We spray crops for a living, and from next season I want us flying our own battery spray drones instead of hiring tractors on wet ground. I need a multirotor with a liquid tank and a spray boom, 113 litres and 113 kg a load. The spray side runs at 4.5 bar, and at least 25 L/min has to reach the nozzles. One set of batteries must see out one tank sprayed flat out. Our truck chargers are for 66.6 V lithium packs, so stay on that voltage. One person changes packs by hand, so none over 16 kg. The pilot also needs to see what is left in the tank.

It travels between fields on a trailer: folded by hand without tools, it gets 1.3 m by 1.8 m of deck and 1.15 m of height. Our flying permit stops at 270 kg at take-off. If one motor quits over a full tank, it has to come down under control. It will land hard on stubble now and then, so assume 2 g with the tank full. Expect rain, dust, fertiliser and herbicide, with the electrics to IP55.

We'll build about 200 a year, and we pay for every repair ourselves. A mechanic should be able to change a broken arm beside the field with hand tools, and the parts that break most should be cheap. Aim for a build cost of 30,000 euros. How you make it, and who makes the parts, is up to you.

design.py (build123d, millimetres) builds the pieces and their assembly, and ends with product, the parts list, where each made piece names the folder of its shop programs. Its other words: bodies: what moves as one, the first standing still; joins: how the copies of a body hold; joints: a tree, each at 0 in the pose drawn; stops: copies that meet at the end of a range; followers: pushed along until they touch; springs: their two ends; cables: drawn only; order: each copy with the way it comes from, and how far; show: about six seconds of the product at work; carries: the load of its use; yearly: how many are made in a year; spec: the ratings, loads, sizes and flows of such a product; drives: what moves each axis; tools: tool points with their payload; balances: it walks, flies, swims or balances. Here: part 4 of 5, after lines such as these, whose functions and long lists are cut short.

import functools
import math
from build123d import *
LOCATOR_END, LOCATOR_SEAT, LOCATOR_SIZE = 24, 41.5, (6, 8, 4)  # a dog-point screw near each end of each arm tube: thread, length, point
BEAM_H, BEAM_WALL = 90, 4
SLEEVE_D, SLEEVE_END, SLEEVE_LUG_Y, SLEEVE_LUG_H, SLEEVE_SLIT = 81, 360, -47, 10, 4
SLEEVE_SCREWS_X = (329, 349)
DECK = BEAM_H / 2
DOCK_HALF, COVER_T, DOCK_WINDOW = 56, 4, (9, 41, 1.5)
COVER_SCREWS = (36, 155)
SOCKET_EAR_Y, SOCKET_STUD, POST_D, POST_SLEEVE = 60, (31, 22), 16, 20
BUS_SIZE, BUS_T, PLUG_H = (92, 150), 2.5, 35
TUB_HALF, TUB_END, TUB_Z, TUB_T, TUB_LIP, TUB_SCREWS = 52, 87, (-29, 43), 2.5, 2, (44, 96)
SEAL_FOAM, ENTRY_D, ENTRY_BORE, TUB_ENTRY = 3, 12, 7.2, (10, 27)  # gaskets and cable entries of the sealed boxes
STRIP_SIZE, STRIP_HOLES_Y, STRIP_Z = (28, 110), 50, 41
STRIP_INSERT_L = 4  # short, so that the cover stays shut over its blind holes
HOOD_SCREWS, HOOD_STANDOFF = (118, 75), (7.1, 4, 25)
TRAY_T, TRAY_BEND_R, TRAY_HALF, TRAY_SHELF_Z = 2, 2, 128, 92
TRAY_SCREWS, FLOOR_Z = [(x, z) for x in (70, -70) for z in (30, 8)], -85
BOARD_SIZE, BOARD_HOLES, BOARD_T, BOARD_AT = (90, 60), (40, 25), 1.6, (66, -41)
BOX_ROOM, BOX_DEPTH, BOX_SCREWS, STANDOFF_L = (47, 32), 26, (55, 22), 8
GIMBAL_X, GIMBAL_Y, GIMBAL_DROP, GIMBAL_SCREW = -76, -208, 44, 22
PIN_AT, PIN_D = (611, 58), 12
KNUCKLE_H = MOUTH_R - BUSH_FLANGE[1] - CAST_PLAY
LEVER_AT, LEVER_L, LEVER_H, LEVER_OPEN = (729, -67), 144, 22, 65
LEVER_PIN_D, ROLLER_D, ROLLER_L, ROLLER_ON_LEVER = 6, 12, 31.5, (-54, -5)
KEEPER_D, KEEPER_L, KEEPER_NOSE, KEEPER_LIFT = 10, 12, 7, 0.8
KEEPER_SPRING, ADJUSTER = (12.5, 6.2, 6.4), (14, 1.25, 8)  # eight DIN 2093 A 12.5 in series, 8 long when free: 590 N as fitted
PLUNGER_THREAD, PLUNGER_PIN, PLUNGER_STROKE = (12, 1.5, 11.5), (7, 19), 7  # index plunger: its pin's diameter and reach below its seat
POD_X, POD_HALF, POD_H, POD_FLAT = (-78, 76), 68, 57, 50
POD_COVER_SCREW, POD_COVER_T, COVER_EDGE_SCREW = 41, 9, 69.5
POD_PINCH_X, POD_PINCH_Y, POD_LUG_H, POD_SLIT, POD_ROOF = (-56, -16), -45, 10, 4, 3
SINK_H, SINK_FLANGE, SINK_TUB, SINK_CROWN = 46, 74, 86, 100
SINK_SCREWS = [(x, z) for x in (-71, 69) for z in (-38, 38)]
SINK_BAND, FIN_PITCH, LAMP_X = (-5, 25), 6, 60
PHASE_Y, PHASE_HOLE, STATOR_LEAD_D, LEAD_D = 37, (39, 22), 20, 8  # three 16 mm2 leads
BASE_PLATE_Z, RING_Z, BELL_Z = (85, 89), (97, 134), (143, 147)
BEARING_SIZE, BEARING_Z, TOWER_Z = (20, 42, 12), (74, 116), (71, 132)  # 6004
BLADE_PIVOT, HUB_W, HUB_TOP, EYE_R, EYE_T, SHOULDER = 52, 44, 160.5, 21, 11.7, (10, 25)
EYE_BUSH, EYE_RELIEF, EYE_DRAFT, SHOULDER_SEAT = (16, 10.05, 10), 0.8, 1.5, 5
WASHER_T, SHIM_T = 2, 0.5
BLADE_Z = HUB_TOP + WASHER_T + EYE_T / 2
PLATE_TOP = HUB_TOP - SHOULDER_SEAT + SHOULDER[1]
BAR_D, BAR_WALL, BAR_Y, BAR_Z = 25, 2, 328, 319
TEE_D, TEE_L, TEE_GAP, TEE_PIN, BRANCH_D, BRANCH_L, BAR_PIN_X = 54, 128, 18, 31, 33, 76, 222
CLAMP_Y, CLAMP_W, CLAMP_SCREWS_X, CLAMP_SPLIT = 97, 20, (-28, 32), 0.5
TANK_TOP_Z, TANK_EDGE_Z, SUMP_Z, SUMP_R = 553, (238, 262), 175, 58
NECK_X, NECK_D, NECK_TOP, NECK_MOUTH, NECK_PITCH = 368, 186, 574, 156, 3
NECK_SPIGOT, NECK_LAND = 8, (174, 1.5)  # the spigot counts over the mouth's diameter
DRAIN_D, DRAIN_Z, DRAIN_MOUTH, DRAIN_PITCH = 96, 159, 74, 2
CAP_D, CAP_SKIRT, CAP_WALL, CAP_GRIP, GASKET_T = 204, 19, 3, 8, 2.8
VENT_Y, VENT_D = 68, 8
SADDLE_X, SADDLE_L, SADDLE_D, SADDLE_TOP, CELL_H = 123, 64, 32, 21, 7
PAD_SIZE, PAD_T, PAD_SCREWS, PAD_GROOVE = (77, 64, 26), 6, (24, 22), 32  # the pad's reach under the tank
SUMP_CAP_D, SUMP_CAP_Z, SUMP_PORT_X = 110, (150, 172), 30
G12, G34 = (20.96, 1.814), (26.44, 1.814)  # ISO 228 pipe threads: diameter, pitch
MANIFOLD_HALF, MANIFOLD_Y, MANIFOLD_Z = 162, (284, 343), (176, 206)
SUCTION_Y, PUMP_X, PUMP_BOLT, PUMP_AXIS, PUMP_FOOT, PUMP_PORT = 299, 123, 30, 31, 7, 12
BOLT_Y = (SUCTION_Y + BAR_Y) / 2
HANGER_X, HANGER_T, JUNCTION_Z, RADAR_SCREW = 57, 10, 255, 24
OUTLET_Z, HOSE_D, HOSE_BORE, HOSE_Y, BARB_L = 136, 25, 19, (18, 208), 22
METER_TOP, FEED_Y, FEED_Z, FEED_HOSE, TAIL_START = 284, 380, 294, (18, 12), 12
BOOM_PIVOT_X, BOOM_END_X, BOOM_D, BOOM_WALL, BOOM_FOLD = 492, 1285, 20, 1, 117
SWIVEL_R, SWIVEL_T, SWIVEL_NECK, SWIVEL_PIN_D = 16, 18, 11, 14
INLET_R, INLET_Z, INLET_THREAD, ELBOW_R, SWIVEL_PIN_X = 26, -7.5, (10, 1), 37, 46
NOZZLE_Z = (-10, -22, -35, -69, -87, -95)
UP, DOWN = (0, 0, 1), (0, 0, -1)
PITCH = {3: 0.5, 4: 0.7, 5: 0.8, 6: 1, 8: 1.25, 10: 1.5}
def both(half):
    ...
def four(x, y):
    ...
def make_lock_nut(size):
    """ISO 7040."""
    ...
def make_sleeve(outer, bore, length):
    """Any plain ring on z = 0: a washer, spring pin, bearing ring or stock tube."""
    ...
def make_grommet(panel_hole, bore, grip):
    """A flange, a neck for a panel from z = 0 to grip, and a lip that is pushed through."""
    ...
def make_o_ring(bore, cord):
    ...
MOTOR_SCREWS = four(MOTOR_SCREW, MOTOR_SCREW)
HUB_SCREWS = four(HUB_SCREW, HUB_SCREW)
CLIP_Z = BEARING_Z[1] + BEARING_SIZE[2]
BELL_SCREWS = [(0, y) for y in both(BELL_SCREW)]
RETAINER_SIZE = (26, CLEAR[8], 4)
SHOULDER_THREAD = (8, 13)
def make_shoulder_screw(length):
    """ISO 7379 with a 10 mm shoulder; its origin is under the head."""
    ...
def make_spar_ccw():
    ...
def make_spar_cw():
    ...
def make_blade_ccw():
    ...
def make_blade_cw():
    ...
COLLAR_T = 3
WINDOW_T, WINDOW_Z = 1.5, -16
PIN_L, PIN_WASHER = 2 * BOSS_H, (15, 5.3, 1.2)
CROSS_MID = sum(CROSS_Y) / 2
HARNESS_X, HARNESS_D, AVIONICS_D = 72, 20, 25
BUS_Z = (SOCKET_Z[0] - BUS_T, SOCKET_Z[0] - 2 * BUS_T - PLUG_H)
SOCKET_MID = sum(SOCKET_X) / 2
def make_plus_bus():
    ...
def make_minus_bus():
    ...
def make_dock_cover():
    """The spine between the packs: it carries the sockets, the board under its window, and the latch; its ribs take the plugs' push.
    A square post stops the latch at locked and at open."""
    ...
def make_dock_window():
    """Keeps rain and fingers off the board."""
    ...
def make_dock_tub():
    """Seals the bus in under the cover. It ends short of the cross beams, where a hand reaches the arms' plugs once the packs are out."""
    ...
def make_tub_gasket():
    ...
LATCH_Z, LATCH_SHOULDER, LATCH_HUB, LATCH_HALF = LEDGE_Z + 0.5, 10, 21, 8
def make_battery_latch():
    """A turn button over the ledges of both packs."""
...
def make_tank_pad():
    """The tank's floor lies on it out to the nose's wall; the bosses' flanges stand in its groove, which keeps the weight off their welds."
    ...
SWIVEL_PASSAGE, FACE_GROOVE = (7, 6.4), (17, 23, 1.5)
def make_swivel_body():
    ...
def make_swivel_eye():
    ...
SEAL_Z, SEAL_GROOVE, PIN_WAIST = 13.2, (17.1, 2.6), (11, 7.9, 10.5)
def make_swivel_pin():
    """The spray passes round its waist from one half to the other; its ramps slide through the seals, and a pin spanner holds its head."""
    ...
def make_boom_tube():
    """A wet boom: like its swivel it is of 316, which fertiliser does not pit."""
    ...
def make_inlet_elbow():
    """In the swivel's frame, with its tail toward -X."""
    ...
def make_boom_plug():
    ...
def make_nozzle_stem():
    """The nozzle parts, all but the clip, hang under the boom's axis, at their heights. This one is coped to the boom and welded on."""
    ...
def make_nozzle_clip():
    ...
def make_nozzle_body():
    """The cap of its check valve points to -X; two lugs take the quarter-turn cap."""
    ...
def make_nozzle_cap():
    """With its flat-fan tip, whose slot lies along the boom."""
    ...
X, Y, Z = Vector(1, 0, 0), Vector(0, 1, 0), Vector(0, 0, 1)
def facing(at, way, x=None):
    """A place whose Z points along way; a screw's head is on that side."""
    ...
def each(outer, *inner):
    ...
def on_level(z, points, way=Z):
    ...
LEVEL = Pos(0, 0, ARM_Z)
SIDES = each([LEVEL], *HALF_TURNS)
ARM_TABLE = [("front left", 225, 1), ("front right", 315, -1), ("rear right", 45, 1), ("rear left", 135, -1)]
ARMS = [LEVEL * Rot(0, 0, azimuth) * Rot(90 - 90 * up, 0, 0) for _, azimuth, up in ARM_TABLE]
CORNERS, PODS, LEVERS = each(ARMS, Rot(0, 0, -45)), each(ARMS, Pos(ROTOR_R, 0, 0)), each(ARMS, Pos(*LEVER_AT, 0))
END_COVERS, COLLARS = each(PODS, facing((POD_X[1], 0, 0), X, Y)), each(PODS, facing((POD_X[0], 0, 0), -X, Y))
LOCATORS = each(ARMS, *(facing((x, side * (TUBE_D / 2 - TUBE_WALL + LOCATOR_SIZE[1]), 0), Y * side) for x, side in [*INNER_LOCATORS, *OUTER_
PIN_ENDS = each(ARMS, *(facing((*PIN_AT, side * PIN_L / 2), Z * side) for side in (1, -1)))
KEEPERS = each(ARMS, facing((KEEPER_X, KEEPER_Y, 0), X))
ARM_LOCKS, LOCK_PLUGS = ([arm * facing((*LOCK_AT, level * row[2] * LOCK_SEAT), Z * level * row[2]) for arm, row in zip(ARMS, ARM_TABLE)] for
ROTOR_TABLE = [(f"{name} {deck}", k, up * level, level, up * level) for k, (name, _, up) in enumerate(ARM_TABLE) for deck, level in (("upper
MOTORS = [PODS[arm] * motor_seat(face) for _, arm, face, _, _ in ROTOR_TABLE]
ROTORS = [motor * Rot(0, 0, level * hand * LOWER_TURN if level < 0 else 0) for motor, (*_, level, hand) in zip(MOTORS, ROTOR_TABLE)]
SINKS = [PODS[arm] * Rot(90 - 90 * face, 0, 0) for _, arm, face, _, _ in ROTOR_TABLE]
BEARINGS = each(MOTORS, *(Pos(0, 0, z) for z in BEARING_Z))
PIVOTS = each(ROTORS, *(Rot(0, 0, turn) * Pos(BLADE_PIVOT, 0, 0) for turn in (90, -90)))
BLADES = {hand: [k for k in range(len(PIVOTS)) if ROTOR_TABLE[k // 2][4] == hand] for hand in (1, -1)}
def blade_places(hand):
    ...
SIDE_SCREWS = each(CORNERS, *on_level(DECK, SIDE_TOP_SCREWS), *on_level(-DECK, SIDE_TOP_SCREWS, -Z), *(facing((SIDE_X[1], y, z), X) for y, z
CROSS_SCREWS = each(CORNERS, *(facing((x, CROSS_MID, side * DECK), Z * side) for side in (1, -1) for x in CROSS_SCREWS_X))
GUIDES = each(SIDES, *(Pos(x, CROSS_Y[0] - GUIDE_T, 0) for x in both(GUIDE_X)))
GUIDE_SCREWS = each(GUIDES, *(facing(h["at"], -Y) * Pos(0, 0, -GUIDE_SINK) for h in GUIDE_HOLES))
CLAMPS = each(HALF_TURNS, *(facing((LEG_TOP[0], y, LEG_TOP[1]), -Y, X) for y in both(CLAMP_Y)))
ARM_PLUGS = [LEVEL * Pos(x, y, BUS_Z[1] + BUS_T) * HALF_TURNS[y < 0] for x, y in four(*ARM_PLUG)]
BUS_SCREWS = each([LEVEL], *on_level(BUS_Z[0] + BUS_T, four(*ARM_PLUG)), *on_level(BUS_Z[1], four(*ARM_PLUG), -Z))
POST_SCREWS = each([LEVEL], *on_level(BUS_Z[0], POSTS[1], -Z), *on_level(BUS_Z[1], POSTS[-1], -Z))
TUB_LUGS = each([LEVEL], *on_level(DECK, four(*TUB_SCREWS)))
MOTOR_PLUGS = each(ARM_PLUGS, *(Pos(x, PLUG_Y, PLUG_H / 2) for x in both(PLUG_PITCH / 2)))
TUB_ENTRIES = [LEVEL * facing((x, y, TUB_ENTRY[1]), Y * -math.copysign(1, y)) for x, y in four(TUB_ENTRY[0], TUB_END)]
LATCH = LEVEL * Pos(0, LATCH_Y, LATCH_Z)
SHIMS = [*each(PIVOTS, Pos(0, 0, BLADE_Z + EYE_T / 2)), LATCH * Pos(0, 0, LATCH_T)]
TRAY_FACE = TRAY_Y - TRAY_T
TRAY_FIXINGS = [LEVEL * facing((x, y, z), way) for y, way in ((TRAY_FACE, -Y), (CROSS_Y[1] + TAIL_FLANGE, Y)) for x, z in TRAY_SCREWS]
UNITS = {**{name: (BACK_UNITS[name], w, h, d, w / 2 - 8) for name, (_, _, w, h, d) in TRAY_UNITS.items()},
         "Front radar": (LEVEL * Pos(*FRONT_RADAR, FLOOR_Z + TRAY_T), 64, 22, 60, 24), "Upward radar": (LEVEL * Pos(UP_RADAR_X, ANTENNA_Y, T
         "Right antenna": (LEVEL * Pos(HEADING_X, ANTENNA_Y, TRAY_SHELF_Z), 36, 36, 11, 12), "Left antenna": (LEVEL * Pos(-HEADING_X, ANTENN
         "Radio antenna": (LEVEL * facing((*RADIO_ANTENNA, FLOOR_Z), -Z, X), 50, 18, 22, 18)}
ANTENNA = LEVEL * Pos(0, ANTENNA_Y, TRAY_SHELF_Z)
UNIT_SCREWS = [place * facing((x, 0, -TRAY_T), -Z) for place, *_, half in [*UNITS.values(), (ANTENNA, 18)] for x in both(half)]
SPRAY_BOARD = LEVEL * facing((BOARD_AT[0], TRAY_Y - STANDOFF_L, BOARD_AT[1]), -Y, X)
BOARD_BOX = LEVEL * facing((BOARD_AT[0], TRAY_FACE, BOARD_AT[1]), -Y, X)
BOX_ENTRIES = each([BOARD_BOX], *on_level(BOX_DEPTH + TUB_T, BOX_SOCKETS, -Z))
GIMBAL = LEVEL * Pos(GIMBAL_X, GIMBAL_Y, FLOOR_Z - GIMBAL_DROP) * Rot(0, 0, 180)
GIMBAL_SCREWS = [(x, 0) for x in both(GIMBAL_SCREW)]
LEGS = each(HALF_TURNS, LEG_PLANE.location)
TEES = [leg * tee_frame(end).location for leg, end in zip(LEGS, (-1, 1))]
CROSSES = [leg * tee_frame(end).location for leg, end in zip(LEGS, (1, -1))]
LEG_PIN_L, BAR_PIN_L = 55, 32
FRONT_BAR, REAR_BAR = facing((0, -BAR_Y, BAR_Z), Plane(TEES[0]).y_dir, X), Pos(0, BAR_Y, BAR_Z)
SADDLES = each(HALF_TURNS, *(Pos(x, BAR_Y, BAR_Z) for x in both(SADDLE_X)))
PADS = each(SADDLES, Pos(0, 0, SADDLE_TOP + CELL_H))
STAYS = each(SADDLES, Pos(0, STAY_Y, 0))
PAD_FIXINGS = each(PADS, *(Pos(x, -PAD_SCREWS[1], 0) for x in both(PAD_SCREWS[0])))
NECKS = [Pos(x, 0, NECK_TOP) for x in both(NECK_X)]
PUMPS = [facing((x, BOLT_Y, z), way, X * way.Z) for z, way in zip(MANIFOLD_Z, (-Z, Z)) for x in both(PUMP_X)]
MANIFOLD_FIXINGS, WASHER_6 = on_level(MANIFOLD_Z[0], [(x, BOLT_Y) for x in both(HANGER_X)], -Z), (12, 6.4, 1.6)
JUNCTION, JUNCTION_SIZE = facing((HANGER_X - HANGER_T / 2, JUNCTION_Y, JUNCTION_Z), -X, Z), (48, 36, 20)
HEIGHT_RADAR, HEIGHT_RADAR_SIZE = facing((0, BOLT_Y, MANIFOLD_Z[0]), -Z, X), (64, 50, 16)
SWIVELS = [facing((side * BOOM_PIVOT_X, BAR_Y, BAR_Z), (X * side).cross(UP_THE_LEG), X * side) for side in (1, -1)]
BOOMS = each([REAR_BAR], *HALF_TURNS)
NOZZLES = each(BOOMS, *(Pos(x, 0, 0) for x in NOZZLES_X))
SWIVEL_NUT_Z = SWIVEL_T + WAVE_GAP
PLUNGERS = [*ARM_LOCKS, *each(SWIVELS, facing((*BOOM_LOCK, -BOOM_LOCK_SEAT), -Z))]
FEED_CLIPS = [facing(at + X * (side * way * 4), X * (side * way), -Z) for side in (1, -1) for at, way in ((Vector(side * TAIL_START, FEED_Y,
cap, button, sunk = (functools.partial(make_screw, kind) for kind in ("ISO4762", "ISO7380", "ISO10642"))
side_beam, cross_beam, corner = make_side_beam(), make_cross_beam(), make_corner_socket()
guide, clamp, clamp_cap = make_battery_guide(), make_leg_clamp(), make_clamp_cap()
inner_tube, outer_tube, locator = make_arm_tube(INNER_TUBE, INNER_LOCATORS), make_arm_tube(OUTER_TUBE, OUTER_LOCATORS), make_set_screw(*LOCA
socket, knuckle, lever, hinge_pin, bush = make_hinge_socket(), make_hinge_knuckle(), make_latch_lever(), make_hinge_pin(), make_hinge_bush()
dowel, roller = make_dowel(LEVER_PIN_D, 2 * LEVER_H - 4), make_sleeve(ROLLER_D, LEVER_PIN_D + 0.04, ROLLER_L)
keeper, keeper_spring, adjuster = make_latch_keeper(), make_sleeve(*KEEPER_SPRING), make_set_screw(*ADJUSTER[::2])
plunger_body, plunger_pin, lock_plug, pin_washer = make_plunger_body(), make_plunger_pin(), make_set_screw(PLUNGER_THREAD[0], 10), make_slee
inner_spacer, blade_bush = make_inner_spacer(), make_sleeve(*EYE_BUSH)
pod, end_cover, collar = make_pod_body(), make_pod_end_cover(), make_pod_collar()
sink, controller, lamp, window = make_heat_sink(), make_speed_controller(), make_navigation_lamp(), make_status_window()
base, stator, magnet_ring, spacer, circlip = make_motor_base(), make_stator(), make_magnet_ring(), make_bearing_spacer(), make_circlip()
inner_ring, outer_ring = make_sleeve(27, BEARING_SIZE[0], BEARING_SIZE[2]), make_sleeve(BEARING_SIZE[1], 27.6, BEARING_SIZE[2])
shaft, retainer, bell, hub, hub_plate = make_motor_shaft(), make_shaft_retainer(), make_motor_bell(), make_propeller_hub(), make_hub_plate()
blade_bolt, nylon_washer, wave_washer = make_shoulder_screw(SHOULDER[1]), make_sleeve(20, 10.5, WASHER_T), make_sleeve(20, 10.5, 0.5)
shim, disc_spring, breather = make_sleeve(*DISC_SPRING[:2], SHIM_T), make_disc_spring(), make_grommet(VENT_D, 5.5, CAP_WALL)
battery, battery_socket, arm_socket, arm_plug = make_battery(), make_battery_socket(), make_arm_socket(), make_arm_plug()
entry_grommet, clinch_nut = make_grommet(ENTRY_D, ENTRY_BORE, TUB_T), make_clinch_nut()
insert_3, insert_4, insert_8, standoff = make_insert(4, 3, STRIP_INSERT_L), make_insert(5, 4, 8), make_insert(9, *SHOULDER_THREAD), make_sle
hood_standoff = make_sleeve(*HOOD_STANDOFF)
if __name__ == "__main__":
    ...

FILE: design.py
    leg, skid, tee, cross = make_leg(), make_skid(), make_leg_tee(), make_leg_cross()
    leg_pin, bar_pin = make_sleeve(SPRING_PIN_D, 3.2, LEG_PIN_L), make_sleeve(SPRING_PIN_D, 3.2, BAR_PIN_L)
    saddle, load_cell, pad, tank_insert, hanger, pump = make_tank_saddle(), make_load_cell(), make_tank_pad(), make_tank_insert(), make_manifold_hanger(), make_pump()
    fill_neck, fill_cap, cap_gasket, basket = make_fill_neck(), make_fill_cap(), make_cap_gasket(), make_fill_basket()
    tank_boss, stay_grommet, stay_sleeve = make_tank_boss(), make_stay_grommet(), make_stay_sleeve()
    gallery_plug, hose_clip, steel_washer = make_hex_plug(16, 8, 19, 6), make_hose_clip(HOSE_D), make_sleeve(*WASHER_6)
    feed_clip, inlet_elbow = make_hose_clip(FEED_HOSE[0]), make_inlet_elbow()
    phase_grommet, stator_grommet = make_sleeve(PHASE_HOLE[1] + 0.1, PHASE_HOLE[1] - 2, 12), make_sleeve(STATOR_LEAD_D + 0.2, STATOR_LEAD_D - 1.8, 6)
    swivel_body, swivel_eye, swivel_pin, boom, boom_plug = make_swivel_body(), make_swivel_eye(), make_swivel_pin(), make_boom_tube(), make_boom_plug()
    pin_seal, face_seal, nut_5, nut_10 = make_o_ring(SWIVEL_PIN_D, 2), make_o_ring(18, 2), make_lock_nut(5), make_lock_nut(10)
    stem, nozzle_clip, nozzle_body, nozzle_cap = make_nozzle_stem(), make_nozzle_clip(), make_nozzle_body(), make_nozzle_cap()

    assembly = Compound(children=[
        *[p * side_beam for p in SIDES],  # Side beam
        *[p * cross_beam for p in SIDES],  # Cross beam
        LEVEL * Pos(HARNESS_X, CROSS_MID, -DECK) * make_grommet(HARNESS_D, HARNESS_D - 4, BEAM_WALL),  # Harness grommet-1
        *[p * corner for p in CORNERS],  # Corner socket
        *[p * cap(6, 12) for p in SIDE_SCREWS],  # Side beam screw
        *[p * button(6, 12) for p in CROSS_SCREWS],  # Cross beam screw
        *[p * cap(6, 20) for p in each(ARMS, *on_level(SLEEVE_LUG_H, [(x, SLEEVE_LUG_Y) for x in SLEEVE_SCREWS_X]))],  # Sleeve screw
        *[p * guide for p in GUIDES],  # Battery guide
        *[p * sunk(5, 20) for p in GUIDE_SCREWS],  # Guide screw
        *[p * clamp for p in CLAMPS],  # Leg clamp
        *[p * button(8, 20) for p in each(CLAMPS, facing((0, CLAMP_SEAT, 0), -Y))],  # Leg clamp screw
        *[p * clamp_cap for p in CLAMPS],  # Clamp cap
        *[p * cap(5, 25) for p in each(CLAMPS, *(facing((x, CLAMP_FLANGE, 0), Y) for x in CLAMP_SCREWS_X))],  # Clamp cap screw

        *[p * inner_tube for p in ARMS],  # Inner arm tube
        *[p * outer_tube for p in ARMS],  # Outer arm tube
        *[p * locator for p in LOCATORS],  # Locating screw
        *[p * socket for p in ARMS],  # Hinge socket
        *[p * knuckle for p in ARMS],  # Hinge knuckle
        *[p * bush for p in each(ARMS, *(facing((*PIN_AT, side * KNUCKLE_H), Z * side) for side in (1, -1)))],  # Hinge bush
        *[p * hinge_pin for p in each(ARMS, Pos(*PIN_AT, 0))],  # Hinge pin
        *[p * pin_washer for p in PIN_ENDS],  # Hinge pin washer
        *[p * button(5, 8) for p in each(PIN_ENDS, Pos(0, 0, PIN_WASHER[2]))],  # Hinge pin screw
        *[p * lever for p in LEVERS],  # Latch lever
        *[p * dowel for p in each(LEVERS, *(Pos(x, y, 2 - LEVER_H) for x, y in ((0, 0), ROLLER_ON_LEVER)))],  # Latch pin
        *[p * roller for p in each(LEVERS, Pos(*ROLLER_ON_LEVER, -ROLLER_L / 2))],  # Latch roller
        *[p * keeper for p in KEEPERS],  # Latch keeper
        *[p * keeper_spring for p in each(KEEPERS, Pos(0, 0, KEEPER_L))],  # Keeper spring
        *[p * adjuster for p in each(KEEPERS, Pos(0, 0, KEEPER_L + KEEPER_SPRING[2] + ADJUSTER[2]))],  # Keeper adjuster
        *[p * plunger_body for p in PLUNGERS],  # Lock body
        *[p * plunger_pin for p in PLUNGERS],  # Lock pin
        *[p * lock_plug for p in LOCK_PLUGS],  # Lock plug

        *[p * pod for p in PODS],  # Pod body
        *[p * cap(6, 20) for p in each(PODS, *on_level(POD_LUG_H, [(x, POD_PINCH_Y) for x in POD_PINCH_X]))],  # Pod pinch screw
        *[p * end_cover for p in END_COVERS],  # Pod end cover
        *[p * button(4, 16) for p in each(END_COVERS, *on_level(POD_COVER_T, four(POD_COVER_SCREW, POD_COVER_SCREW)))],  # End cover screw
        *[p * button(3, 16) for p in each(END_COVERS, *on_level(POD_COVER_T, [(x, 0) for x in both(COVER_EDGE_SCREW)]))],  # Cover edge screw
        *[p * collar for p in COLLARS],  # Pod collar
        *[p * button(4, 10) for p in each(COLLARS, *on_level(COLLAR_T, four(POD_COVER_SCREW, POD_COVER_SCREW)))],  # Collar screw
        *[p * sink for p in SINKS],  # Heat sink
        *[p * button(4, 12) for p in each(SINKS, *(facing((x, SINK_FLANGE, z), Y) for x, z in SINK_SCREWS))],  # Heat sink screw
        *[p * controller for p in SINKS],  # Speed controller
        *[p * lamp for p in SINKS],  # Navigation lamp
        *[p * window for p in each(SINKS, facing((sum(SINK_BAND) / 2, SINK_CROWN, WINDOW_Z), Y, X))],  # Status window

        *[p * phase_grommet for p in each(MOTORS, facing((0, PHASE_HOLE[0], POD_H - 0.2), -Z))],  # Phase grommet
        *[p * base for p in MOTORS],  # Motor base
        *[p * cap(6, 45) for p in each(MOTORS, *on_level(BASE_PLATE_Z[1], MOTOR_SCREWS))],  # Motor screw
        *[p * stator_grommet for p in each(MOTORS, Pos(0, PHASE_Y, BASE_PLATE_Z[0] + 0.1))],  # Stator grommet
        *[p * stator for p in MOTORS],  # Stator
        *[p * outer_ring for p in BEARINGS],  # Bearing outer ring
        *[p * inner_ring for p in BEARINGS],  # Bearing inner ring
        *[p * spacer for p in each(MOTORS, Pos(0, 0, BEARING_Z[0] + BEARING_SIZE[2]))],  # Bearing spacer
        *[p * inner_spacer for p in each(MOTORS, Pos(0, 0, BEARING_Z[0] + BEARING_SIZE[2]))],  # Inner spacer
        *[p * circlip for p in each(MOTORS, Pos(0, 0, CLIP_Z))],  # Circlip
        *[p * shaft for p in ROTORS],  # Motor shaft
        *[p * retainer for p in each(ROTORS, Pos(0, 0, BEARING_Z[0] - RETAINER_SIZE[2]))],  # Shaft retainer
        *[p * button(8, 16) for p in each(ROTORS, facing((0, 0, BEARING_Z[0] - RETAINER_SIZE[2]), -Z))],  # Retainer screw
        *[p * bell for p in ROTORS],  # Motor bell
        *[p * sunk(4, 10) for p in each(ROTORS, *on_level(BELL_Z[1] - 0.2, BELL_SCREWS))],  # Bell screw
        *[p * magnet_ring for p in ROTORS],  # Magnet ring
        *[p * hub for p in ROTORS],  # Propeller hub
        *[p * hub_plate for p in ROTORS],  # Hub plate
        *[p * cap(6, 45) for p in each(ROTORS, *on_level(PLATE_TOP, HUB_SCREWS))],  # Hub screw
        *[p * make_spar_ccw() for p in blade_places(1)],  # Spar CCW
        *[p * make_spar_cw() for p in blade_places(-1)],  # Spar CW
        *[p * make_blade_ccw() for p in blade_places(1)],  # Blade CCW
        *[p * make_blade_cw() for p in blade_places(-1)],  # Blade CW
        *[p * blade_bush for p in each(PIVOTS, Pos(0, 0, BLADE_Z - EYE_BUSH[2] / 2))],  # Blade bush
        *[p * blade_bolt for p in each(PIVOTS, Pos(0, 0, PLATE_TOP))],  # Blade bolt
        *[p * nylon_washer for p in each(PIVOTS, Pos(0, 0, HUB_TOP))],  # Blade washer
        *[p * shim for p in SHIMS],  # Shim
        *[p * disc_spring for p in each(SHIMS, Pos(0, 0, SHIM_T))],  # Disc spring

        *[p * battery for p in SIDES],  # Battery
        LEVEL * make_dock_cover(),  # Dock cover-1
        LEVEL * Pos(0, 0, DECK + COVER_T - DOCK_WINDOW[2]) * make_dock_window(),  # Dock window-1
        *[p * button(4, 8) for p in each([LEVEL], *on_level(DECK + COVER_T, four(*COVER_SCREWS)))],  # Dock screw
        *[p * battery_socket for p in SIDES],  # Battery socket
        *[p * button(4, 12) for p in each([LEVEL], *on_level(DECK + COVER_T, four(SOCKET_MID, SOCKET_EAR_Y)))],  # Socket screw
        LEVEL * Pos(0, 0, BUS_Z[0]) * make_plus_bus(),  # Plus bus-1
        LEVEL * Pos(0, 0, BUS_Z[1]) * make_minus_bus(),  # Minus bus-1
        *[p * arm_socket for p in ARM_PLUGS],  # Arm socket
        *[p * arm_plug for p in MOTOR_PLUGS],  # Arm plug
        *[p * button(6, 12) for p in BUS_SCREWS],  # Bus screw
        *[p * button(8, 12) for p in POST_SCREWS],  # Post screw
        LEVEL * Pos(0, 0, STRIP_Z + BOARD_T) * Rot(0, 180, 0) * make_distribution_board(),  # Distribution board-1
        *[p * insert_3 for p in each([LEVEL], *on_level(STRIP_Z + BOARD_T, STRIP_POSTS, -Z))],  # Board insert
        *[p * button(3, 6) for p in [*each([LEVEL], *on_level(STRIP_Z, STRIP_POSTS, -Z)), *each([SPRAY_BOARD], *on_level(BOARD_T, four(*BOARD_HOLES)))]],  # Board screw
        LEVEL * make_dock_tub(),  # Dock tub-1
        *[p * insert_4 for p in TUB_LUGS],  # Tub insert
        *[p * button(4, 12) for p in each(TUB_LUGS, Pos(0, 0, COVER_T))],  # Tub screw
        LEVEL * Pos(0, 0, TUB_Z[1]) * make_tub_gasket(),  # Tub gasket-1
        *[p * entry_grommet for p in [TUB_ENTRIES[0], *TUB_ENTRIES[2:], *BOX_ENTRIES]],  # Entry grommet
        TUB_ENTRIES[1] * make_grommet(ENTRY_D, 2, TUB_T),  # Tub vent-1
        LATCH * insert_8,  # Latch insert-1
        LATCH * make_battery_latch(),  # Battery latch-1
        LATCH * Pos(0, 0, LATCH_SHOULDER) * make_shoulder_screw(LATCH_SHOULDER),  # Latch bolt-1

        LEVEL * make_avionics_tray(),  # Avionics tray-1
        *[p * button(4, 8) for p in TRAY_FIXINGS],  # Tray screw
        LEVEL * facing((0, TRAY_FACE, 0), Y) * make_grommet(AVIONICS_D, AVIONICS_D - 2.6, TRAY_T + BEAM_WALL),  # Tray grommet-1
        *[p * make_grommet(LEAD_HOLE, 5, TRAY_T) for p in each([LEVEL], *on_level(FLOOR_Z + TRAY_T, (GIMBAL_LEAD, RADIO_LEAD), -Z))],  # Lead grommet
        UNITS["Flight controller"][0] * make_unit(*UNITS["Flight controller"][1:]),  # Flight controller-1
        UNITS["Power module"][0] * make_unit(*UNITS["Power module"][1:]),  # Power module-1
        UNITS["Radio"][0] * make_unit(*UNITS["Radio"][1:]),  # Radio-1
        UNITS["Front radar"][0] * make_unit(*UNITS["Front radar"][1:]),  # Front radar-1
        UNITS["Upward radar"][0] * make_unit(*UNITS["Upward radar"][1:]),  # Upward radar-1
        *[UNITS[name][0] * make_unit(*UNITS[name][1:]) for name in ("Right antenna", "Left antenna")],  # Heading antenna
        UNITS["Radio antenna"][0] * make_unit(*UNITS["Radio antenna"][1:]),  # Radio antenna-1
        ANTENNA * make_antenna(),  # Satellite antenna-1
        *[p * button(3, 8) for p in [*UNIT_SCREWS, *each([GIMBAL], *on_level(41, GIMBAL_SCREWS, -Z))]],  # Unit screw
        *[p * clinch_nut for p in each([GIMBAL], *on_level(GIMBAL_DROP + TRAY_T, GIMBAL_SCREWS))],  # Gimbal nut
        *[p * standoff for p in each([SPRAY_BOARD], *on_level(-STANDOFF_L, STANDOFFS))],  # Standoff
        SPRAY_BOARD * make_spray_board(),  # Spray board-1
        BOARD_BOX * make_board_box(),  # Board box-1
        BOARD_BOX * Pos(0, 0, BOX_GAP - SEAL_FOAM) * make_box_gasket(),  # Box gasket-1
        *[p * button(3, 8) for p in each([SPRAY_BOARD], *on_level(3, four(*BOX_SCREWS)))],  # Box screw
        LEVEL * make_hood(),  # Hood-1
        *[LEVEL * facing((x, TRAY_FACE, HOOD_SCREWS[1]), Y) * hood_standoff for x in both(HOOD_SCREWS[0])],  # Hood standoff
        *[LEVEL * facing(h["at"], Y) * button(4, 10) for h in HOOD_HOLES],  # Hood screw
        LEVEL * make_rear_radar(),  # Rear radar-1
        GIMBAL * make_gimbal_base(),  # Gimbal base-1
        GIMBAL * make_gimbal_yaw_arm(),  # Gimbal yaw arm-1
        GIMBAL * make_gimbal_roll_arm(),  # Gimbal roll arm-1
        GIMBAL * make_camera(),  # Camera-1

        *[p * leg for p in LEGS],  # Leg
        *[p * skid for p in LEGS],  # Skid
        *[p * tee for p in TEES],  # Leg tee
        *[p * cross for p in CROSSES],  # Leg cross
        *[p * leg_pin for p in each([*TEES, *CROSSES], *(facing((0, -LEG_PIN_L / 2, z), Y) for z in both(TEE_PIN)))],  # Leg pin
        *[p * bar_pin for p in each([FRONT_BAR], *(Pos(x, 0, -BAR_PIN_L / 2) for x in (BAR_PIN_X, -BAR_PIN_X)))],  # Crossbar pin
        *[p * bar_pin for p in each(SWIVELS, Pos(-SWIVEL_PIN_X, 0, -BAR_PIN_L / 2))],  # Swivel body pin
        FRONT_BAR * make_front_crossbar(),  # Front crossbar-1
        REAR_BAR * make_rear_crossbar(),  # Rear crossbar-1
        *[p * saddle for p in SADDLES],  # Tank saddle
        *[p * load_cell for p in each(SADDLES, Pos(0, 0, SADDLE_TOP))],  # Load cell
        *[p * pad for p in PADS],  # Tank pad
        *[p * stay_grommet for p in STAYS],  # Stay grommet
        *[p * stay_sleeve for p in STAYS],  # Stay sleeve
        *[p * button(6, 20) for p in each(STAYS, facing((0, 0, STAY_Z), -Z))],  # Stay screw
        *[p * tank_boss for p in each(PAD_FIXINGS, Pos(0, 0, PAD_TOP))],  # Tank boss
        *[p * button(6, 16) for p in each(PAD_FIXINGS, Rot(180, 0, 0))],  # Tank screw
        *[p * tank_insert for p in each(PAD_FIXINGS, Pos(0, 0, PAD_T))],  # Tank insert

        Pos(0, 0, 0) * make_tank(),  # Tank-1
        *[Pos(x, 0, TANK_TOP_Z) * fill_neck for x in both(NECK_X)],  # Fill neck
        facing((0, 0, SUMP_Z), -Z) * make_drain_neck(),  # Drain neck-1
        *[p * fill_cap for p in NECKS],  # Fill cap
        *[p * cap_gasket for p in each(NECKS, Pos(0, 0, GASKET_T - CAP_GASKET[2]))],  # Cap gasket

        *[p * breather for p in each(NECKS, facing((0, VENT_Y, GASKET_T + CAP_WALL), -Z))],  # Cap breather
        *[p * basket for p in NECKS],  # Fill basket
        Pos(0, 0, 0) * make_sump_cap(),  # Sump cap-1
        Pos(0, 0, SUMP_FLOOR) * make_sump_gasket(),  # Sump gasket-1
        facing((SUMP_PORT_X, 0, SUMP_CAP_Z[0]), -Z, Y) * make_hex_plug(12, 8, 14, 11),  # Level switch-1
        facing((-SUMP_PORT_X, 0, SUMP_CAP_Z[0]), -Z, Y) * make_hex_plug(12, 6, 14, 9),  # Drain plug-1
        Pos(0, 0, 0) * make_outlet_valve(),  # Outlet valve-1
        Pos(0, 0, 0) * make_valve_lever(),  # Valve lever-1
        Pos(0, 0, 0) * make_suction_hose(),  # Suction hose-1
        *[p * hose_clip for p in (facing((0, HOSE_Y[0] + 5, OUTLET_Z), Y, -X), facing((0, HOSE_Y[1] - 5, GALLERY_Z), -Y, -X))],  # Hose clip
        Pos(0, 0, 0) * make_strainer(),  # Strainer-1
        Pos(0, 0, 0) * make_manifold(),  # Manifold-1
        *[facing((end * MANIFOLD_HALF, y, GALLERY_Z), X * end) * gallery_plug for end in (1, -1) for y in (SUCTION_Y, BAR_Y)],  # Gallery plug
        *[p * pump for p in PUMPS],  # Pump
        *[p * cap(5, 55) for p in on_level(MANIFOLD_Z[1] + PUMP_FOOT, [(x, BOLT_Y) for x in PUMP_BOLTS])],  # Pump bolt
        *[p * nut_5 for p in on_level(MANIFOLD_Z[0] - PUMP_FOOT, [(x, BOLT_Y) for x in PUMP_BOLTS], -Z)],  # Pump nut
        Pos(0, 0, 0) * make_flowmeter(),  # Flowmeter-1
        Pos(0, 0, 0) * make_feed_tee(),  # Feed tee-1
        Pos(0, 0, 0) * make_feed_hose(1),  # Right feed hose-1
        Pos(0, 0, 0) * make_feed_hose(-1),  # Left feed hose-1
        *[p * feed_clip for p in FEED_CLIPS],  # Feed clip
        *[p * inlet_elbow for p in SWIVELS],  # Inlet elbow
        *[Pos(x, 0, 0) * hanger for x in both(HANGER_X)],  # Manifold hanger
        *[p * steel_washer for p in MANIFOLD_FIXINGS],  # Manifold washer
        *[p * cap(6, 45) for p in each(MANIFOLD_FIXINGS, Pos(0, 0, WASHER_6[2]))],  # Manifold screw
        JUNCTION * make_unit(*JUNCTION_SIZE, JUNCTION_SCREW),  # Tank junction-1
        *[p * button(3, 16) for p in each([JUNCTION], *on_level(-HANGER_T, [(x, 0) for x in both(JUNCTION_SCREW)], -Z))],  # Junction screw
        HEIGHT_RADAR * make_unit(*HEIGHT_RADAR_SIZE, RADAR_SCREW),  # Height radar-1
        *[p * cap(3, 35) for p in on_level(MANIFOLD_Z[1], [(x, BOLT_Y) for x in both(RADAR_SCREW)])],  # Radar screw

        *[p * swivel_body for p in SWIVELS],  # Swivel body
        *[p * swivel_eye for p in SWIVELS],  # Swivel eye
        *[p * swivel_pin for p in SWIVELS],  # Swivel pin
        *[p * pin_seal for p in each(SWIVELS, *(Pos(0, 0, z) for z in both(SEAL_Z)))],  # Pin seal
        *[p * face_seal for p in each(SWIVELS, Pos(0, 0, FACE_GROOVE[2] / 2))],  # Face seal
        *[p * wave_washer for p in each(SWIVELS, Pos(0, 0, SWIVEL_T + 0.1))],  # Swivel wave washer
        *[p * nut_10 for p in each(SWIVELS, Pos(0, 0, SWIVEL_NUT_Z))],  # Swivel nut
        *[p * boom for p in BOOMS],  # Boom tube
        *[p * boom_plug for p in each(BOOMS, facing((BOOM_END_X, 0, 0), X))],  # Boom plug
        *[p * stem for p in NOZZLES],  # Nozzle stem
        *[p * nozzle_clip for p in each(NOZZLES, Pos(0, 0, NOZZLE_Z[2] + 2))],  # Nozzle clip
        *[p * nozzle_body for p in NOZZLES],  # Nozzle body
        *[p * nozzle_cap for p in NOZZLES],  # Nozzle cap
    ])


# ---------------------------------------------------------------- the product

def made(name, material, finish, **more):
    return {name: {"folder": name.lower().replace(" ", "_"), "material": material, "finish": finish, **more}}


def bought(name, what, finish=None, grams=None, **more):
    return {name: {"bought": what, **({"finish": finish} if finish else {}), **({"grams": grams} if grams else {}), **more}}


def thread(male, d, start, way, length, pitch=None):
    return {"male": male, "d": d, "pitch": pitch or PITCH[d], "from": list(start), "to": list(Vector(*start) + Vector(*way) * length)}


def unit_threads(half):
    return [thread(False, 3, (x, 0, 0), UP, 7) for x in both(half)]


# The foundry heat-treats every casting to T6
ALLOY, CAST, STAINLESS, EXTRUDED = "aluminium 6061-T6", "aluminium A356", "stainless steel 303", "aluminium 6063-T6"
WETTED = "stainless steel 316"
BLACK, DARK, GREY, BLACK_PLASTIC, DARK_PLASTIC = "#141414 paint", "#3e3e40 paint", "#555557 paint", "#161616 plastic", "#39393b plastic"
BLACK_ANODISED, DARK_ANODISED, TANK_WHITE = "#141414 anodised", "#3e3e40 anodised", "#e9e6e9 plastic"
GIMBAL_UNIT = "three-axis brushless servo gimbal with 1080p camera, 12 V 5 W"
PLUNGER_UNIT = "spring-loaded index plunger M12 x 1.5 with a hardened 7 mm pin and rest position, stainless"
VALVE_UNIT = "three-way ball valve G3/4 with swivel nut and two 19 mm tails, PP and FKM"
NOZZLE_UNIT = "nozzle body with diaphragm check valve, keyed quarter-turn cap and flat-fan tip 110-10"
# Every screw is ordered with a nylon locking patch, which does not crack the plastics as a liquid locker would; listed by its plain size
SCREWS = {"Side beam screw": "ISO4762 M6x12", "Cross beam screw": "ISO7380 M6x12", "Sleeve screw": "ISO4762 M6x20", "Guide screw": "ISO10642 M5x20",
          "Leg clamp screw": "ISO7380 M8x20", "Clamp cap screw": "ISO4762 M5x25", "Hinge pin screw": "ISO7380 M5x8", "Pod pinch screw": "ISO4762 M6x20",
          "End cover screw": "ISO7380 M4x16", "Cover edge screw": "ISO7380 M3x16", "Collar screw": "ISO7380 M4x10", "Heat sink screw": "ISO7380 M4x12", "Motor screw": "ISO4762 M6x45",
          "Retainer screw": "ISO7380 M8x16", "Bell screw": "ISO10642 M4x10", "Hub screw": "ISO4762 M6x45", "Dock screw": "ISO7380 M4x8", "Socket screw": "ISO7380 M4x12",
          "Bus screw": "ISO7380 M6x12", "Post screw": "ISO7380 M8x12", "Board screw": "ISO7380 M3x6", "Tray screw": "ISO7380 M4x8", "Unit screw": "ISO7380 M3x8", "Box screw": "ISO7380 M3x8",
          "Hood screw": "ISO7380 M4x10", "Tub screw": "ISO7380 M4x12", "Tank screw": "ISO7380 M6x16", "Stay screw": "ISO7380 M6x20", "Pump bolt": "ISO4762 M5x55",
          "Manifold screw": "ISO4762 M6x45", "Junction screw": "ISO7380 M3x16", "Radar screw": "ISO4762 M3x35", "Pump nut": "ISO7040 M5",
          "Swivel nut": "ISO7040 M10", "Latch pin": "ISO2338 6x40", "Swivel wave washer": "DIN137 M10", "Manifold washer": "ISO7089 M6"}

PIECES = {
    **made("Side beam", EXTRUDED, "#2c2c2e anodised"), **made("Cross beam", EXTRUDED, BLACK_ANODISED), **made("Corner socket", CAST, BLACK),
    **made("Battery guide", "acetal (POM)", "#9a9a9c plastic"),
    **made("Leg clamp", ALLOY, BLACK_ANODISED), **made("Clamp cap", ALLOY, BLACK_ANODISED),
    **made("Hinge socket", CAST, GREY), **made("Hinge knuckle", CAST, GREY), **made("Latch lever", CAST, GREY),
    **made("Hinge pin", "stainless steel 420", "stainless steel"), **made("Latch keeper", "stainless steel 420", "stainless steel"),
    **made("Pod body", EXTRUDED, BLACK_ANODISED), **made("Pod end cover", "ASA", DARK_PLASTIC), **made("Pod collar", "ASA", BLACK_PLASTIC),
    **made("Heat sink", CAST, BLACK),
    **made("Status window", "acrylic", "#c3c6e2 plastic"),
    **made("Motor base", CAST, BLACK), **made("Bearing spacer", ALLOY, "aluminium"), **made("Motor shaft", STAINLESS, "stainless steel"),
    **made("Shaft retainer", STAINLESS, "stainless steel"), **made("Inner spacer", ALLOY, "aluminium"),
    **made("Motor bell", ALLOY, BLACK_ANODISED), **made("Propeller hub", "aluminium 7075-T6", BLACK_ANODISED), **made("Hub plate", ALLOY, BLACK_ANODISED),
    **made("Blade CCW", "PA6-GF30", DARK_PLASTIC), **made("Blade CW", "PA6-GF30", DARK_PLASTIC),
    **made("Spar CCW", "PA6-GF30", DARK_PLASTIC), **made("Spar CW", "PA6-GF30", DARK_PLASTIC),
    **made("Dock cover", "PA12", BLACK_PLASTIC), **made("Dock window", "acrylic", "clear"), **made("Dock tub", "PA12", BLACK_PLASTIC),
    **made("Battery latch", "PA12", BLACK_PLASTIC), **made("Board box", "PA12", BLACK_PLASTIC),
    **made("Tub gasket", "foam", "black rubber"), **made("Box gasket", "foam", "black rubber"),
    **made("Plus bus", "copper", "tin"), **made("Minus bus", "copper", "tin"), **made("Distribution board", "FR4", "green plastic"),
    **made("Spray board", "FR4", "green plastic"),
    **made("Avionics tray", "aluminium 5052-H32", "aluminium"), **made("Hood", "ASA", "#f1eff1 plastic"),
    **made("Leg", ALLOY, BLACK), **made("Skid", ALLOY, BLACK), **made("Leg tee", CAST, BLACK), **made("Leg cross", CAST, BLACK),
    **made("Front crossbar", ALLOY, DARK_ANODISED), **made("Rear crossbar", ALLOY, DARK_ANODISED), **made("Tank saddle", CAST, BLACK),
    **made("Tank pad", ALLOY, DARK_ANODISED), **made("Tank boss", "HDPE", TANK_WHITE),
    **made("Tank", "HDPE", TANK_WHITE), **made("Fill neck", "HDPE", TANK_WHITE, threads=[thread(True, NECK_D, (0, 0, 0), UP, FILL_NECK[2] - NECK_LAND[1], NECK_PITCH)]),
    **made("Drain neck", "HDPE", TANK_WHITE, threads=[thread(True, DRAIN_D, (0, 0, 0), UP, DRAIN_NECK[2], DRAIN_PITCH)]),
    **made("Fill cap", "PP", BLACK_PLASTIC, threads=[thread(False, NECK_D, (0, 0, -CAP_SKIRT), UP, CAP_SKIRT + CAP_RELIEF[1], NECK_PITCH)]),
    **made("Cap gasket", "foam", "black rubber"), **made("Sump gasket", "foam", "black rubber"),  # closed-cell EPDM
    **made("Sump cap", "acetal (POM)", BLACK_PLASTIC, threads=[thread(False, DRAIN_D, (0, 0, SUMP_CAP_Z[1]), DOWN, SUMP_CAP_Z[1] - SUMP_RELIEF[1], DRAIN_PITCH)]),
    **made("Manifold", "acetal (POM)", BLACK_PLASTIC), **made("Manifold hanger", ALLOY, BLACK_ANODISED),
    **made("Swivel body", WETTED, BLACK), **made("Swivel eye", WETTED, BLACK), **made("Swivel pin", WETTED, "stainless steel"),
    **made("Boom tube", WETTED, DARK), **made("Boom plug", WETTED, DARK),

    **{name: {"bought": size, "finish": "blackened steel" if name == "Hub screw" else "stainless steel"} for name, size in SCREWS.items()},
    **bought("Inner arm tube", "carbon fibre tube 70 x 64 x 308, slotted, with an insulating glass ply on its ends", DARK_PLASTIC, 300, material="carbon fibre"),
    **bought("Outer arm tube", "carbon fibre tube 70 x 64 x 577, slotted, with an insulating glass ply on its ends", DARK_PLASTIC, 565, material="carbon fibre"),
    **bought("Hinge bush", "flanged plain bush 12 x 14 x 12, bronze lined with PTFE", "bronze", 5, material="phosphor bronze"),
    **bought("Locating screw", "dog-point set screw ISO 4028 M6 x 8, A2", "blackened steel", 1, material="stainless steel 304",
             threads=[thread(True, LOCATOR_SIZE[0], (0, 0, 0), DOWN, LOCATOR_SIZE[1] - LOCATOR_SIZE[0] / 2)]),
    **bought("Hinge pin washer", "washer ISO 7093 5.3 x 15 x 1.2", "blackened steel", 1.5, material="stainless steel 304"),
    **bought("Latch roller", "hardened stainless roller 6 x 12 x 31.5 on PTFE-lined bushes", "stainless steel", 20, material="stainless steel 420"),
    **bought("Keeper spring", "stack of eight disc springs DIN 2093 A 12.5, stainless, 8 free, 370 N/mm", "stainless steel", 4, material="spring steel"),
    **bought("Keeper adjuster", "socket screw plug M14 x 1.25 x 8, A2", "stainless steel", 8, material="stainless steel 304",
             threads=[thread(True, ADJUSTER[0], (0, 0, 0), DOWN, ADJUSTER[2], ADJUSTER[1])]),
    **bought("Lock body", PLUNGER_UNIT, "stainless steel", 12, threads=[thread(True, PLUNGER_THREAD[0], (0, 0, 0), DOWN, PLUNGER_THREAD[2], PLUNGER_THREAD[1])]),
    **bought("Lock pin", PLUNGER_UNIT, DARK_PLASTIC, 10),
    **bought("Lock plug", "socket screw plug M12 x 1.5 x 10", "#555557 plastic", 1, material="PA6", threads=[thread(True, PLUNGER_THREAD[0], (0, 0, 0), DOWN, 10, PLUNGER_THREAD[1])]),
    **bought("Blade bush", "sintered bronze bush 10 x 16 x 10", "bronze", 8, material="sintered bronze"),
    **bought("Harness grommet", "grommet for a 20 mm hole", "black rubber", 1, material="rubber EPDM", flexible=True),
    **bought("Tray grommet", "grommet for a 25 mm hole", "black rubber", 2, material="rubber EPDM", flexible=True),
    **bought("Lead grommet", "grommet for an 8 mm hole", "black rubber", 0.5, material="rubber EPDM", flexible=True),
    **bought("Phase grommet", "sleeve grommet 20 x 22 x 12", "black rubber", 1, material="rubber EPDM"),
    **bought("Stator grommet", "sleeve grommet 18 x 20 x 6", "black rubber", 1, material="rubber EPDM"),
    **bought("Speed controller", "brushless speed controller 18S 66.6 V, 120 A, 200 A peak, CAN, potted", BLACK_PLASTIC, 290),
    **bought("Navigation lamp", "LED navigation lamp 12 V 1 W, sealed", "#ececec plastic", 14),
    **bought("Stator", "frameless outrunner motor 152 x 28, 45 rpm/V, 66.6 V 5 kW, with epoxy-coated windings", "copper", 1750),
    **bought("Magnet ring", "frameless outrunner motor 152 x 28, 45 rpm/V, 66.6 V 5 kW, with epoxy-coated windings", BLACK, 640),
    **bought("Bearing outer ring", "BEARING 6004"), **bought("Bearing inner ring", "BEARING 6004"),
    **bought("Circlip", "circlip DIN 472 42 x 1.75", "blackened steel", 6, material="spring steel", flexible=True),
    **bought("Blade bolt", "shoulder screw ISO 7379 10 x 25, M8, A2-70", "stainless steel", 30, material="stainless steel 304",
             threads=[thread(True, SHOULDER_THREAD[0], (0, 0, -SHOULDER[1]), DOWN, SHOULDER_THREAD[1])]),
    **bought("Latch bolt", "shoulder screw ISO 7379 10 x 10, M8, A2-70", "stainless steel", 21, material="stainless steel 304",
             threads=[thread(True, SHOULDER_THREAD[0], (0, 0, -LATCH_SHOULDER), DOWN, SHOULDER_THREAD[1])]),
    **bought("Shim", "shim washer 10.2 x 20 x 0.5", "stainless steel", 1, material="stainless steel 304"),
    **bought("Disc spring", "disc spring DIN 2093 C 20, stainless", "stainless steel", 1, material="spring steel", flexible=True),
    **bought("Blade washer", "NYLON M10"), **bought("Board insert", f"INSERT M3x{STRIP_INSERT_L}"), **bought("Tub insert", "INSERT M4x8"), **bought("Latch insert", "INSERT M8x13"),
    **bought("Standoff", "STANDOFF M3x8"), **bought("Gimbal nut", "CLINCH M3"),
    **bought("Hood standoff", "STANDOFF M4x25"),
    **bought("Battery", "smart lithium battery 18S 66.6 V 30 Ah, 300 A and 600 A for 30 s, with protection, thermistor and output switch", BLACK_PLASTIC, 14000),
    **bought("Battery socket", "two-pole 14-blade battery socket 100 V 420 A, 700 A for 30 s, with flange seal", BLACK_PLASTIC, 190,
             threads=[*(thread(False, 4, (SOCKET_MID, y, DECK), DOWN, 9) for y in both(SOCKET_EAR_Y)),
                      *(thread(False, 8, (SOCKET_STUD[0], s * SOCKET_STUD[1], z + BUS_T), UP, 12) for s, z in zip((1, -1), BUS_Z))]),
    **bought("Arm plug", "keyed latching plug 100 V, 2 x 150 A and 2 signal poles, with face seal, IP67", "#d98a1e plastic", 18),
    **bought("Entry grommet", "membrane grommet for a 12 mm hole and 3 to 7 mm cable, IP67", "black rubber", 1, material="rubber EPDM", flexible=True),
    **bought("Tub vent", "snap-in membrane vent for a 12 mm hole, IP67", "black rubber", 1, material="rubber EPDM", flexible=True),
    **bought("Arm socket", "keyed twin bus-bar socket 100 V, 4 x 150 A and 4 signal poles", "#d98a1e plastic", 55,
             threads=[thread(False, 6, (0, 0, z), way, 11) for z, way in ((0, UP), (PLUG_H, DOWN))]),
    **bought("Flight controller", "flight controller with damped inertial sensors, barometer and two-antenna RTK receiver, IP67, 12 V 5 W", BLACK_PLASTIC, 130,
             threads=unit_threads(UNITS["Flight controller"][4])),
    **bought("Power module", "step-down power module 80 V to 12 V 10 A, potted", "aluminium", 160, threads=unit_threads(UNITS["Power module"][4])),
    **bought("Radio", "2.4 GHz data and video radio, IP67, 12 V 4 W", BLACK_PLASTIC, 70, threads=unit_threads(UNITS["Radio"][4])),
    **bought("Front radar", "millimetre-wave obstacle radar 12 V 3 W", BLACK_PLASTIC, 90, threads=unit_threads(UNITS["Front radar"][4])),
    **bought("Upward radar", "millimetre-wave range radar 12 V 2 W", BLACK_PLASTIC, 30, threads=unit_threads(UNITS["Upward radar"][4])),
    **bought("Rear radar", "millimetre-wave obstacle radar 12 V 4 W", BLACK_PLASTIC, 260),
    **bought("Height radar", "millimetre-wave terrain radar 12 V 2 W", BLACK_PLASTIC, 70, threads=unit_threads(RADAR_SCREW)),
    **bought("Satellite antenna", "satellite receiver with helix antenna and compass, 12 V 1 W", BLACK_PLASTIC, 50, threads=unit_threads(18)),
    **bought("Heading antenna", "active RTK patch antenna 36 x 36, sealed", BLACK_PLASTIC, 25, threads=unit_threads(UNITS["Left antenna"][4])),
    **bought("Radio antenna", "2.4 GHz blade antenna, sealed", BLACK_PLASTIC, 15, threads=unit_threads(UNITS["Radio antenna"][4])),
    **bought("Tank junction", "sealed junction box with plug and load cell amplifier, 80 V 20 A", BLACK_PLASTIC, 50, threads=unit_threads(JUNCTION_SCREW)),
    **bought("Gimbal base", GIMBAL_UNIT, BLACK_PLASTIC, 18), **bought("Gimbal yaw arm", GIMBAL_UNIT, BLACK_PLASTIC, 18),
    **bought("Gimbal roll arm", GIMBAL_UNIT, BLACK_PLASTIC, 16), **bought("Camera", GIMBAL_UNIT, BLACK_PLASTIC, 30),
    **bought("Leg pin", "spring pin ISO 8752 5 x 55", "blackened steel", 5, material="spring steel"),
    **bought("Crossbar pin", "spring pin ISO 8752 5 x 32", "blackened steel", 3, material="spring steel"),
    **bought("Swivel body pin", "spring pin ISO 8752 5 x 32", "blackened steel", 3, material="spring steel"),
    **bought("Load cell", "button load cell 100 kg with an M6 stud, IP67, 5 V", DARK, 22, threads=[thread(True, 6, (0, 0, 0), DOWN, 7)]),
    **bought("Stay grommet", "isolator grommet 12 x 18 for a 4 mm plate", "black rubber", 2, material="rubber EPDM", flexible=True),
    **bought("Stay sleeve", "flanged isolator sleeve 6.4 x 12 x 14", "stainless steel", 12, material="stainless steel 304"),
    **bought("Tank insert", "knurled closed-end insert M6 x 15", "stainless steel", 6, material="stainless steel 316", threads=[thread(False, 6, (0, 0, 0), UP, 12)]),
    **bought("Cap breather", "snap-in duckbill breather valve for an 8 mm hole", "black rubber", 1, material="rubber EPDM", flexible=True),
    **bought("Fill basket", "mesh filling basket 155 x 110", "white plastic", 60, material="PP"),
    **bought("Level switch", "optical level switch M12 x 1.5 with seal, 5 V", BLACK_PLASTIC, 10, threads=[thread(True, 12, (0, 0, 0), DOWN, 8, 1.5)]),
    **bought("Drain plug", "plug M12 x 1.5 with seal", BLACK_PLASTIC, 3, material="PP", threads=[thread(True, 12, (0, 0, 0), DOWN, 6, 1.5)]),
    **bought("Gallery plug", "plug M16 x 1.5 with seal", BLACK_PLASTIC, 4, material="PP", threads=[thread(True, 16, (0, 0, 0), DOWN, 8, 1.5)]),
    **bought("Outlet valve", VALVE_UNIT, BLACK_PLASTIC, 35, material="PP", threads=[thread(True, G34[0], (0, 0, SUMP_CAP_Z[0]), UP, 7, G34[1])]),
    **bought("Valve lever", VALVE_UNIT, BLACK_PLASTIC, 12, material="PP"),
    **bought("Feed tee", "hose tee with G1/2 swivel nut and two 12 mm tails", BLACK_PLASTIC, 22, material="PP",
             threads=[thread(False, G12[0], (0, BAR_Y, METER_TOP), DOWN, 8, G12[1])]),
    **bought("Right feed hose", "EPDM pressure hose 12 x 18 x 472, 20 bar", "black rubber", 85, material="rubber EPDM"),
    **bought("Left feed hose", "EPDM pressure hose 12 x 18 x 478, 20 bar", "black rubber", 85, material="rubber EPDM"),
    **bought("Feed clip", "worm-drive clip for 18 mm hose", "blackened steel", 9, material="stainless steel 304"),
    **bought("Inlet elbow", "adjustable elbow M10 x 1 with seal, to 12 mm hose", "blackened steel", 30, material=WETTED,
             threads=[thread(True, INLET_THREAD[0], (0, -INLET_R, INLET_Z), (0, 1, 0), 7, INLET_THREAD[1])]),
    **bought("Suction hose", "EPDM suction hose 19 x 25", "black rubber", 55, material="rubber EPDM"),
    **bought("Hose clip", "worm-drive clip for 25 mm hose", "stainless steel", 11, material="stainless steel 304"),
    **bought("Strainer", "strainer with screw-off bowl, 50 mesh, 19 mm hose to G1/2", BLACK_PLASTIC, 65, material="PP",
             threads=[thread(True, G12[0], (0, MANIFOLD_Y[0], GALLERY_Z), (0, 1, 0), 7, G12[1])]),
    **bought("Pump", "brushless diaphragm pump with driver, 66.6 V 200 W, 14 L/min, 4.5 bar", BLACK_PLASTIC, 560),
    **bought("Flowmeter", "electromagnetic flowmeter G1/2, 60 L/min, 12 V", BLACK_PLASTIC, 130,
             threads=[thread(True, G12[0], (0, BAR_Y, z), DOWN, length, G12[1]) for z, length in ((MANIFOLD_Z[1], 7), (METER_TOP, 8))]),
    **bought("Pin seal", "ORING 14x2", material="rubber FKM"), **bought("Face seal", "ORING 18x2", material="rubber FKM"),
    **bought("Nozzle stem", "weld-on nozzle tail 11 mm for 20 mm tube", BLACK, 20, material=WETTED),
    **bought("Nozzle clip", "mini screw clip 16 mm", "stainless steel", 4, material="stainless steel 304"),
    **bought("Nozzle body", NOZZLE_UNIT, BLACK_PLASTIC, 28, material="PP"), **bought("Nozzle cap", NOZZLE_UNIT, "#2f3590 plastic", 9, material="acetal (POM)"),
}


def one(name, k=0):
    return f"{name}-{k + 1}"


def some(name, count, k=0):
    """The k-th set of count copies."""
    return [one(name, count * k + n) for n in range(count)]


def blade(k, piece="Blade"):
    hand = ROTOR_TABLE[k // 2][4]
    return one(f"{piece} CCW" if hand > 0 else f"{piece} CW", BLADES[hand].index(k))


def spot(place, *point):
    return [round(v, 3) for v in Plane(place).from_local_coords(point or (0, 0, 0))]


def aim(place, way):
    plane = Plane(place)
    return [round(v, 5) for v in plane.from_local_coords(way) - plane.origin]


def put(copies, way=None, travel=None, **more):
    return {"put": [copies] if isinstance(copies, str) else copies, **({"from": list(way), "travel": travel} if travel else {}), **more}


def group(name, steps, way, travel):
    return [{"group": name, "steps": steps}, put("@" + name, way, travel)]


def hinge(name, on, moves, place, at=(0, 0, 0), axis=Z, **more):
    return {"name": name, "type": "hinge", "on": on, "moves": moves, "at": spot(place, *at), "axis": aim(place, axis), **more}


def slide(name, place, **more):
    return {"name": name, "type": "slide", "on": "frame", "moves": name, "at": spot(place), "axis": aim(place, Z), **more}


ARM_NAMES, ROTOR_NAMES, BOOM_NAMES = [row[0] for row in ARM_TABLE], [row[0] for row in ROTOR_TABLE], ["right boom", "left boom"]
BLADE_NAMES = [f"{rotor} blade {n}" for rotor in ROTOR_NAMES for n in (1, 2)]
LOCK_NAMES = [f"{name} lock" for name in [*ARM_NAMES, *BOOM_NAMES]]
ARM_COPIES = {"Outer arm tube": 1, "Hinge knuckle": 1, "Hinge bush": 2, "Pod body": 1, "Pod pinch screw": 2, "Pod end cover": 1, "End cover screw": 4, "Cover edge screw": 2,
              "Pod collar": 1, "Collar screw": 4, "Heat sink": 2, "Heat sink screw": 8, "Speed controller": 2, "Navigation lamp": 2, "Status window": 2,
              "Phase grommet": 2, "Motor base": 2, "Motor screw": 8, "Stator grommet": 2, "Stator": 2, "Bearing outer ring": 4, "Bearing spacer": 2, "Circlip": 2}
ROTOR_COPIES = {"Motor shaft": 1, "Bearing inner ring": 2, "Inner spacer": 1, "Bell screw": 2, "Shaft retainer": 1, "Retainer screw": 1, "Motor bell": 1, "Magnet ring": 1, "Propeller hub": 1,
                "Hub plate": 1, "Hub screw": 4, "Blade bolt": 2, "Blade washer": 2, "Disc spring": 2}
BOOM_COPIES = {"Swivel eye": 1, "Face seal": 1, "Boom tube": 1, "Boom plug": 1, "Nozzle stem": 4, "Nozzle clip": 4, "Nozzle body": 4, "Nozzle cap": 4}


def copies_of(counts, k):
    return [copy for name, count in counts.items() for copy in some(name, count, k)]


LATCH_SHIM, LATCH_SPRING = one("Shim", len(PIVOTS)), one("Disc spring", len(PIVOTS))
BODIES = {
    "frame": ["Side beam-1"],
    **{f"{name} arm": [*copies_of(ARM_COPIES, k), *some("Locating screw", 2, 2 * k + 1)] for k, name in enumerate(ARM_NAMES)},
    **{f"{name} keeper": [one("Latch keeper", k)] for k, name in enumerate(ARM_NAMES)},
    **{name: [one("Lock pin", k)] for k, name in enumerate(LOCK_NAMES)},
    **{f"{name} latch": copies_of({"Latch lever": 1, "Latch pin": 2, "Latch roller": 1}, k) for k, name in enumerate(ARM_NAMES)},
    **{f"{name} rotor": copies_of(ROTOR_COPIES, k) for k, name in enumerate(ROTOR_NAMES)},
    **{name: [blade(k), blade(k, "Spar"), one("Blade bush", k), one("Shim", k)] for k, name in enumerate(BLADE_NAMES)},
    **{name: [*copies_of(BOOM_COPIES, k), one("Pin seal", 2 * k + 1)] for k, name in enumerate(BOOM_NAMES)},
    "right battery": ["Battery-1"], "left battery": ["Battery-2"], "battery latch": ["Battery latch-1", LATCH_SHIM],
    "left cap": ["Fill cap-1", "Cap gasket-1", "Cap breather-1"], "right cap": ["Fill cap-2", "Cap gasket-2", "Cap breather-2"],
    "outlet valve": ["Valve lever-1"], "gimbal yaw arm": ["Gimbal yaw arm-1"], "gimbal roll arm": ["Gimbal roll arm-1"], "camera": ["Camera-1"],
}


def pairs(first, second, count, how, per=1):
    """Joins each of count copies of the second to its per copies of the first."""
    return [[copy, one(second, k), how] for k in range(count) for copy in some(first, per, k)]


FEED_HOSES = ["Right feed hose-1", "Left feed hose-1"]
CORNERS_OF_SIDE, CORNERS_OF_CROSS = ((1, 2), (0, 3)), ((2, 3), (0, 1))
JOINS = [
    *([one("Corner socket", n), one(beam, k), "glue"] for beam, ends in (("Side beam", CORNERS_OF_SIDE), ("Cross beam", CORNERS_OF_CROSS)) for k in (0, 1)
      for n in ends[k]),
    *pairs("Corner socket", "Inner arm tube", 4, "clamp"), *pairs("Inner arm tube", "Hinge socket", 4, "glue"), *pairs("Outer arm tube", "Hinge knuckle", 4, "glue"),
    *pairs("Pod body", "Outer arm tube", 4, "clamp"), *pairs("Hinge bush", "Hinge knuckle", 4, "press", 2), *pairs("Latch pin", "Latch lever", 4, "press", 2),
    *(join for name in ("Speed controller", "Navigation lamp", "Status window") for join in pairs(name, "Heat sink", 8, "glue")),
    *pairs("Stator", "Motor base", 8, "glue"), *pairs("Magnet ring", "Motor bell", 8, "glue"), *pairs("Circlip", "Motor base", 8, "snap"),
    ["Dock window-1", "Dock cover-1", "glue"], *pairs("Phase grommet", "Pod body", 4, "press", 2), ["Harness grommet-1", "Cross beam-1", "snap"],
    ["Tray grommet-1", "Cross beam-2", "snap"], *pairs("Stator grommet", "Motor base", 8, "press"),
    *pairs("Bearing outer ring", "Motor base", 8, "press", 2), *pairs("Bearing inner ring", "Motor shaft", 8, "press", 2),
    *([blade(k), blade(k, "Spar"), "overmould"] for k in range(len(PIVOTS))),
    *([one("Blade bush", k), blade(k, piece), "press"] for k in range(len(PIVOTS)) for piece in ("Blade", "Spar")),
    # The dock cover's inserts are melted in
    *pairs("Board insert", "Dock cover", 1, "press", 2), ["Latch insert-1", "Dock cover-1", "press"], *pairs("Tub insert", "Dock tub", 1, "press", 4),
    ["Tub gasket-1", "Dock tub-1", "glue"], ["Box gasket-1", "Board box-1", "glue"], ["Tub vent-1", "Dock tub-1", "snap"], *pairs("Arm plug", "Arm socket", 4, "press", 2),
    *([copy, box, "snap"] for k, box in enumerate(("Dock tub-1", "Board box-1")) for copy in some("Entry grommet", 3, k)),
    *pairs("Hood standoff", "Avionics tray", 1, "press", 2), *pairs("Standoff", "Avionics tray", 1, "press", 8),
    *pairs("Gimbal nut", "Avionics tray", 1, "press", 2), *pairs("Lead grommet", "Avionics tray", 1, "snap", 2),
    *pairs("Leg clamp", "Leg", 2, "clamp", 2), *pairs("Leg pin", "Leg tee", 2, "press", 2),
    *([pin, one("Leg cross", k), "press"] for k in (0, 1) for pin in some("Leg pin", 2, k + 2)),
    *([one("Leg pin", n), one(("Skid", "Leg")[n % 2], n // 2 % 2), "press"] for n in range(8)), *pairs("Crossbar pin", "Leg tee", 2, "press"),
    # The front tees are only pinned: with the pins out they slide down, the legs draw out, and the tank lifts off.
    *pairs("Crossbar pin", "Front crossbar", 1, "press", 2), *([copy, "Front crossbar-1", "glue"] for copy in some("Tank saddle", 2, 1)),
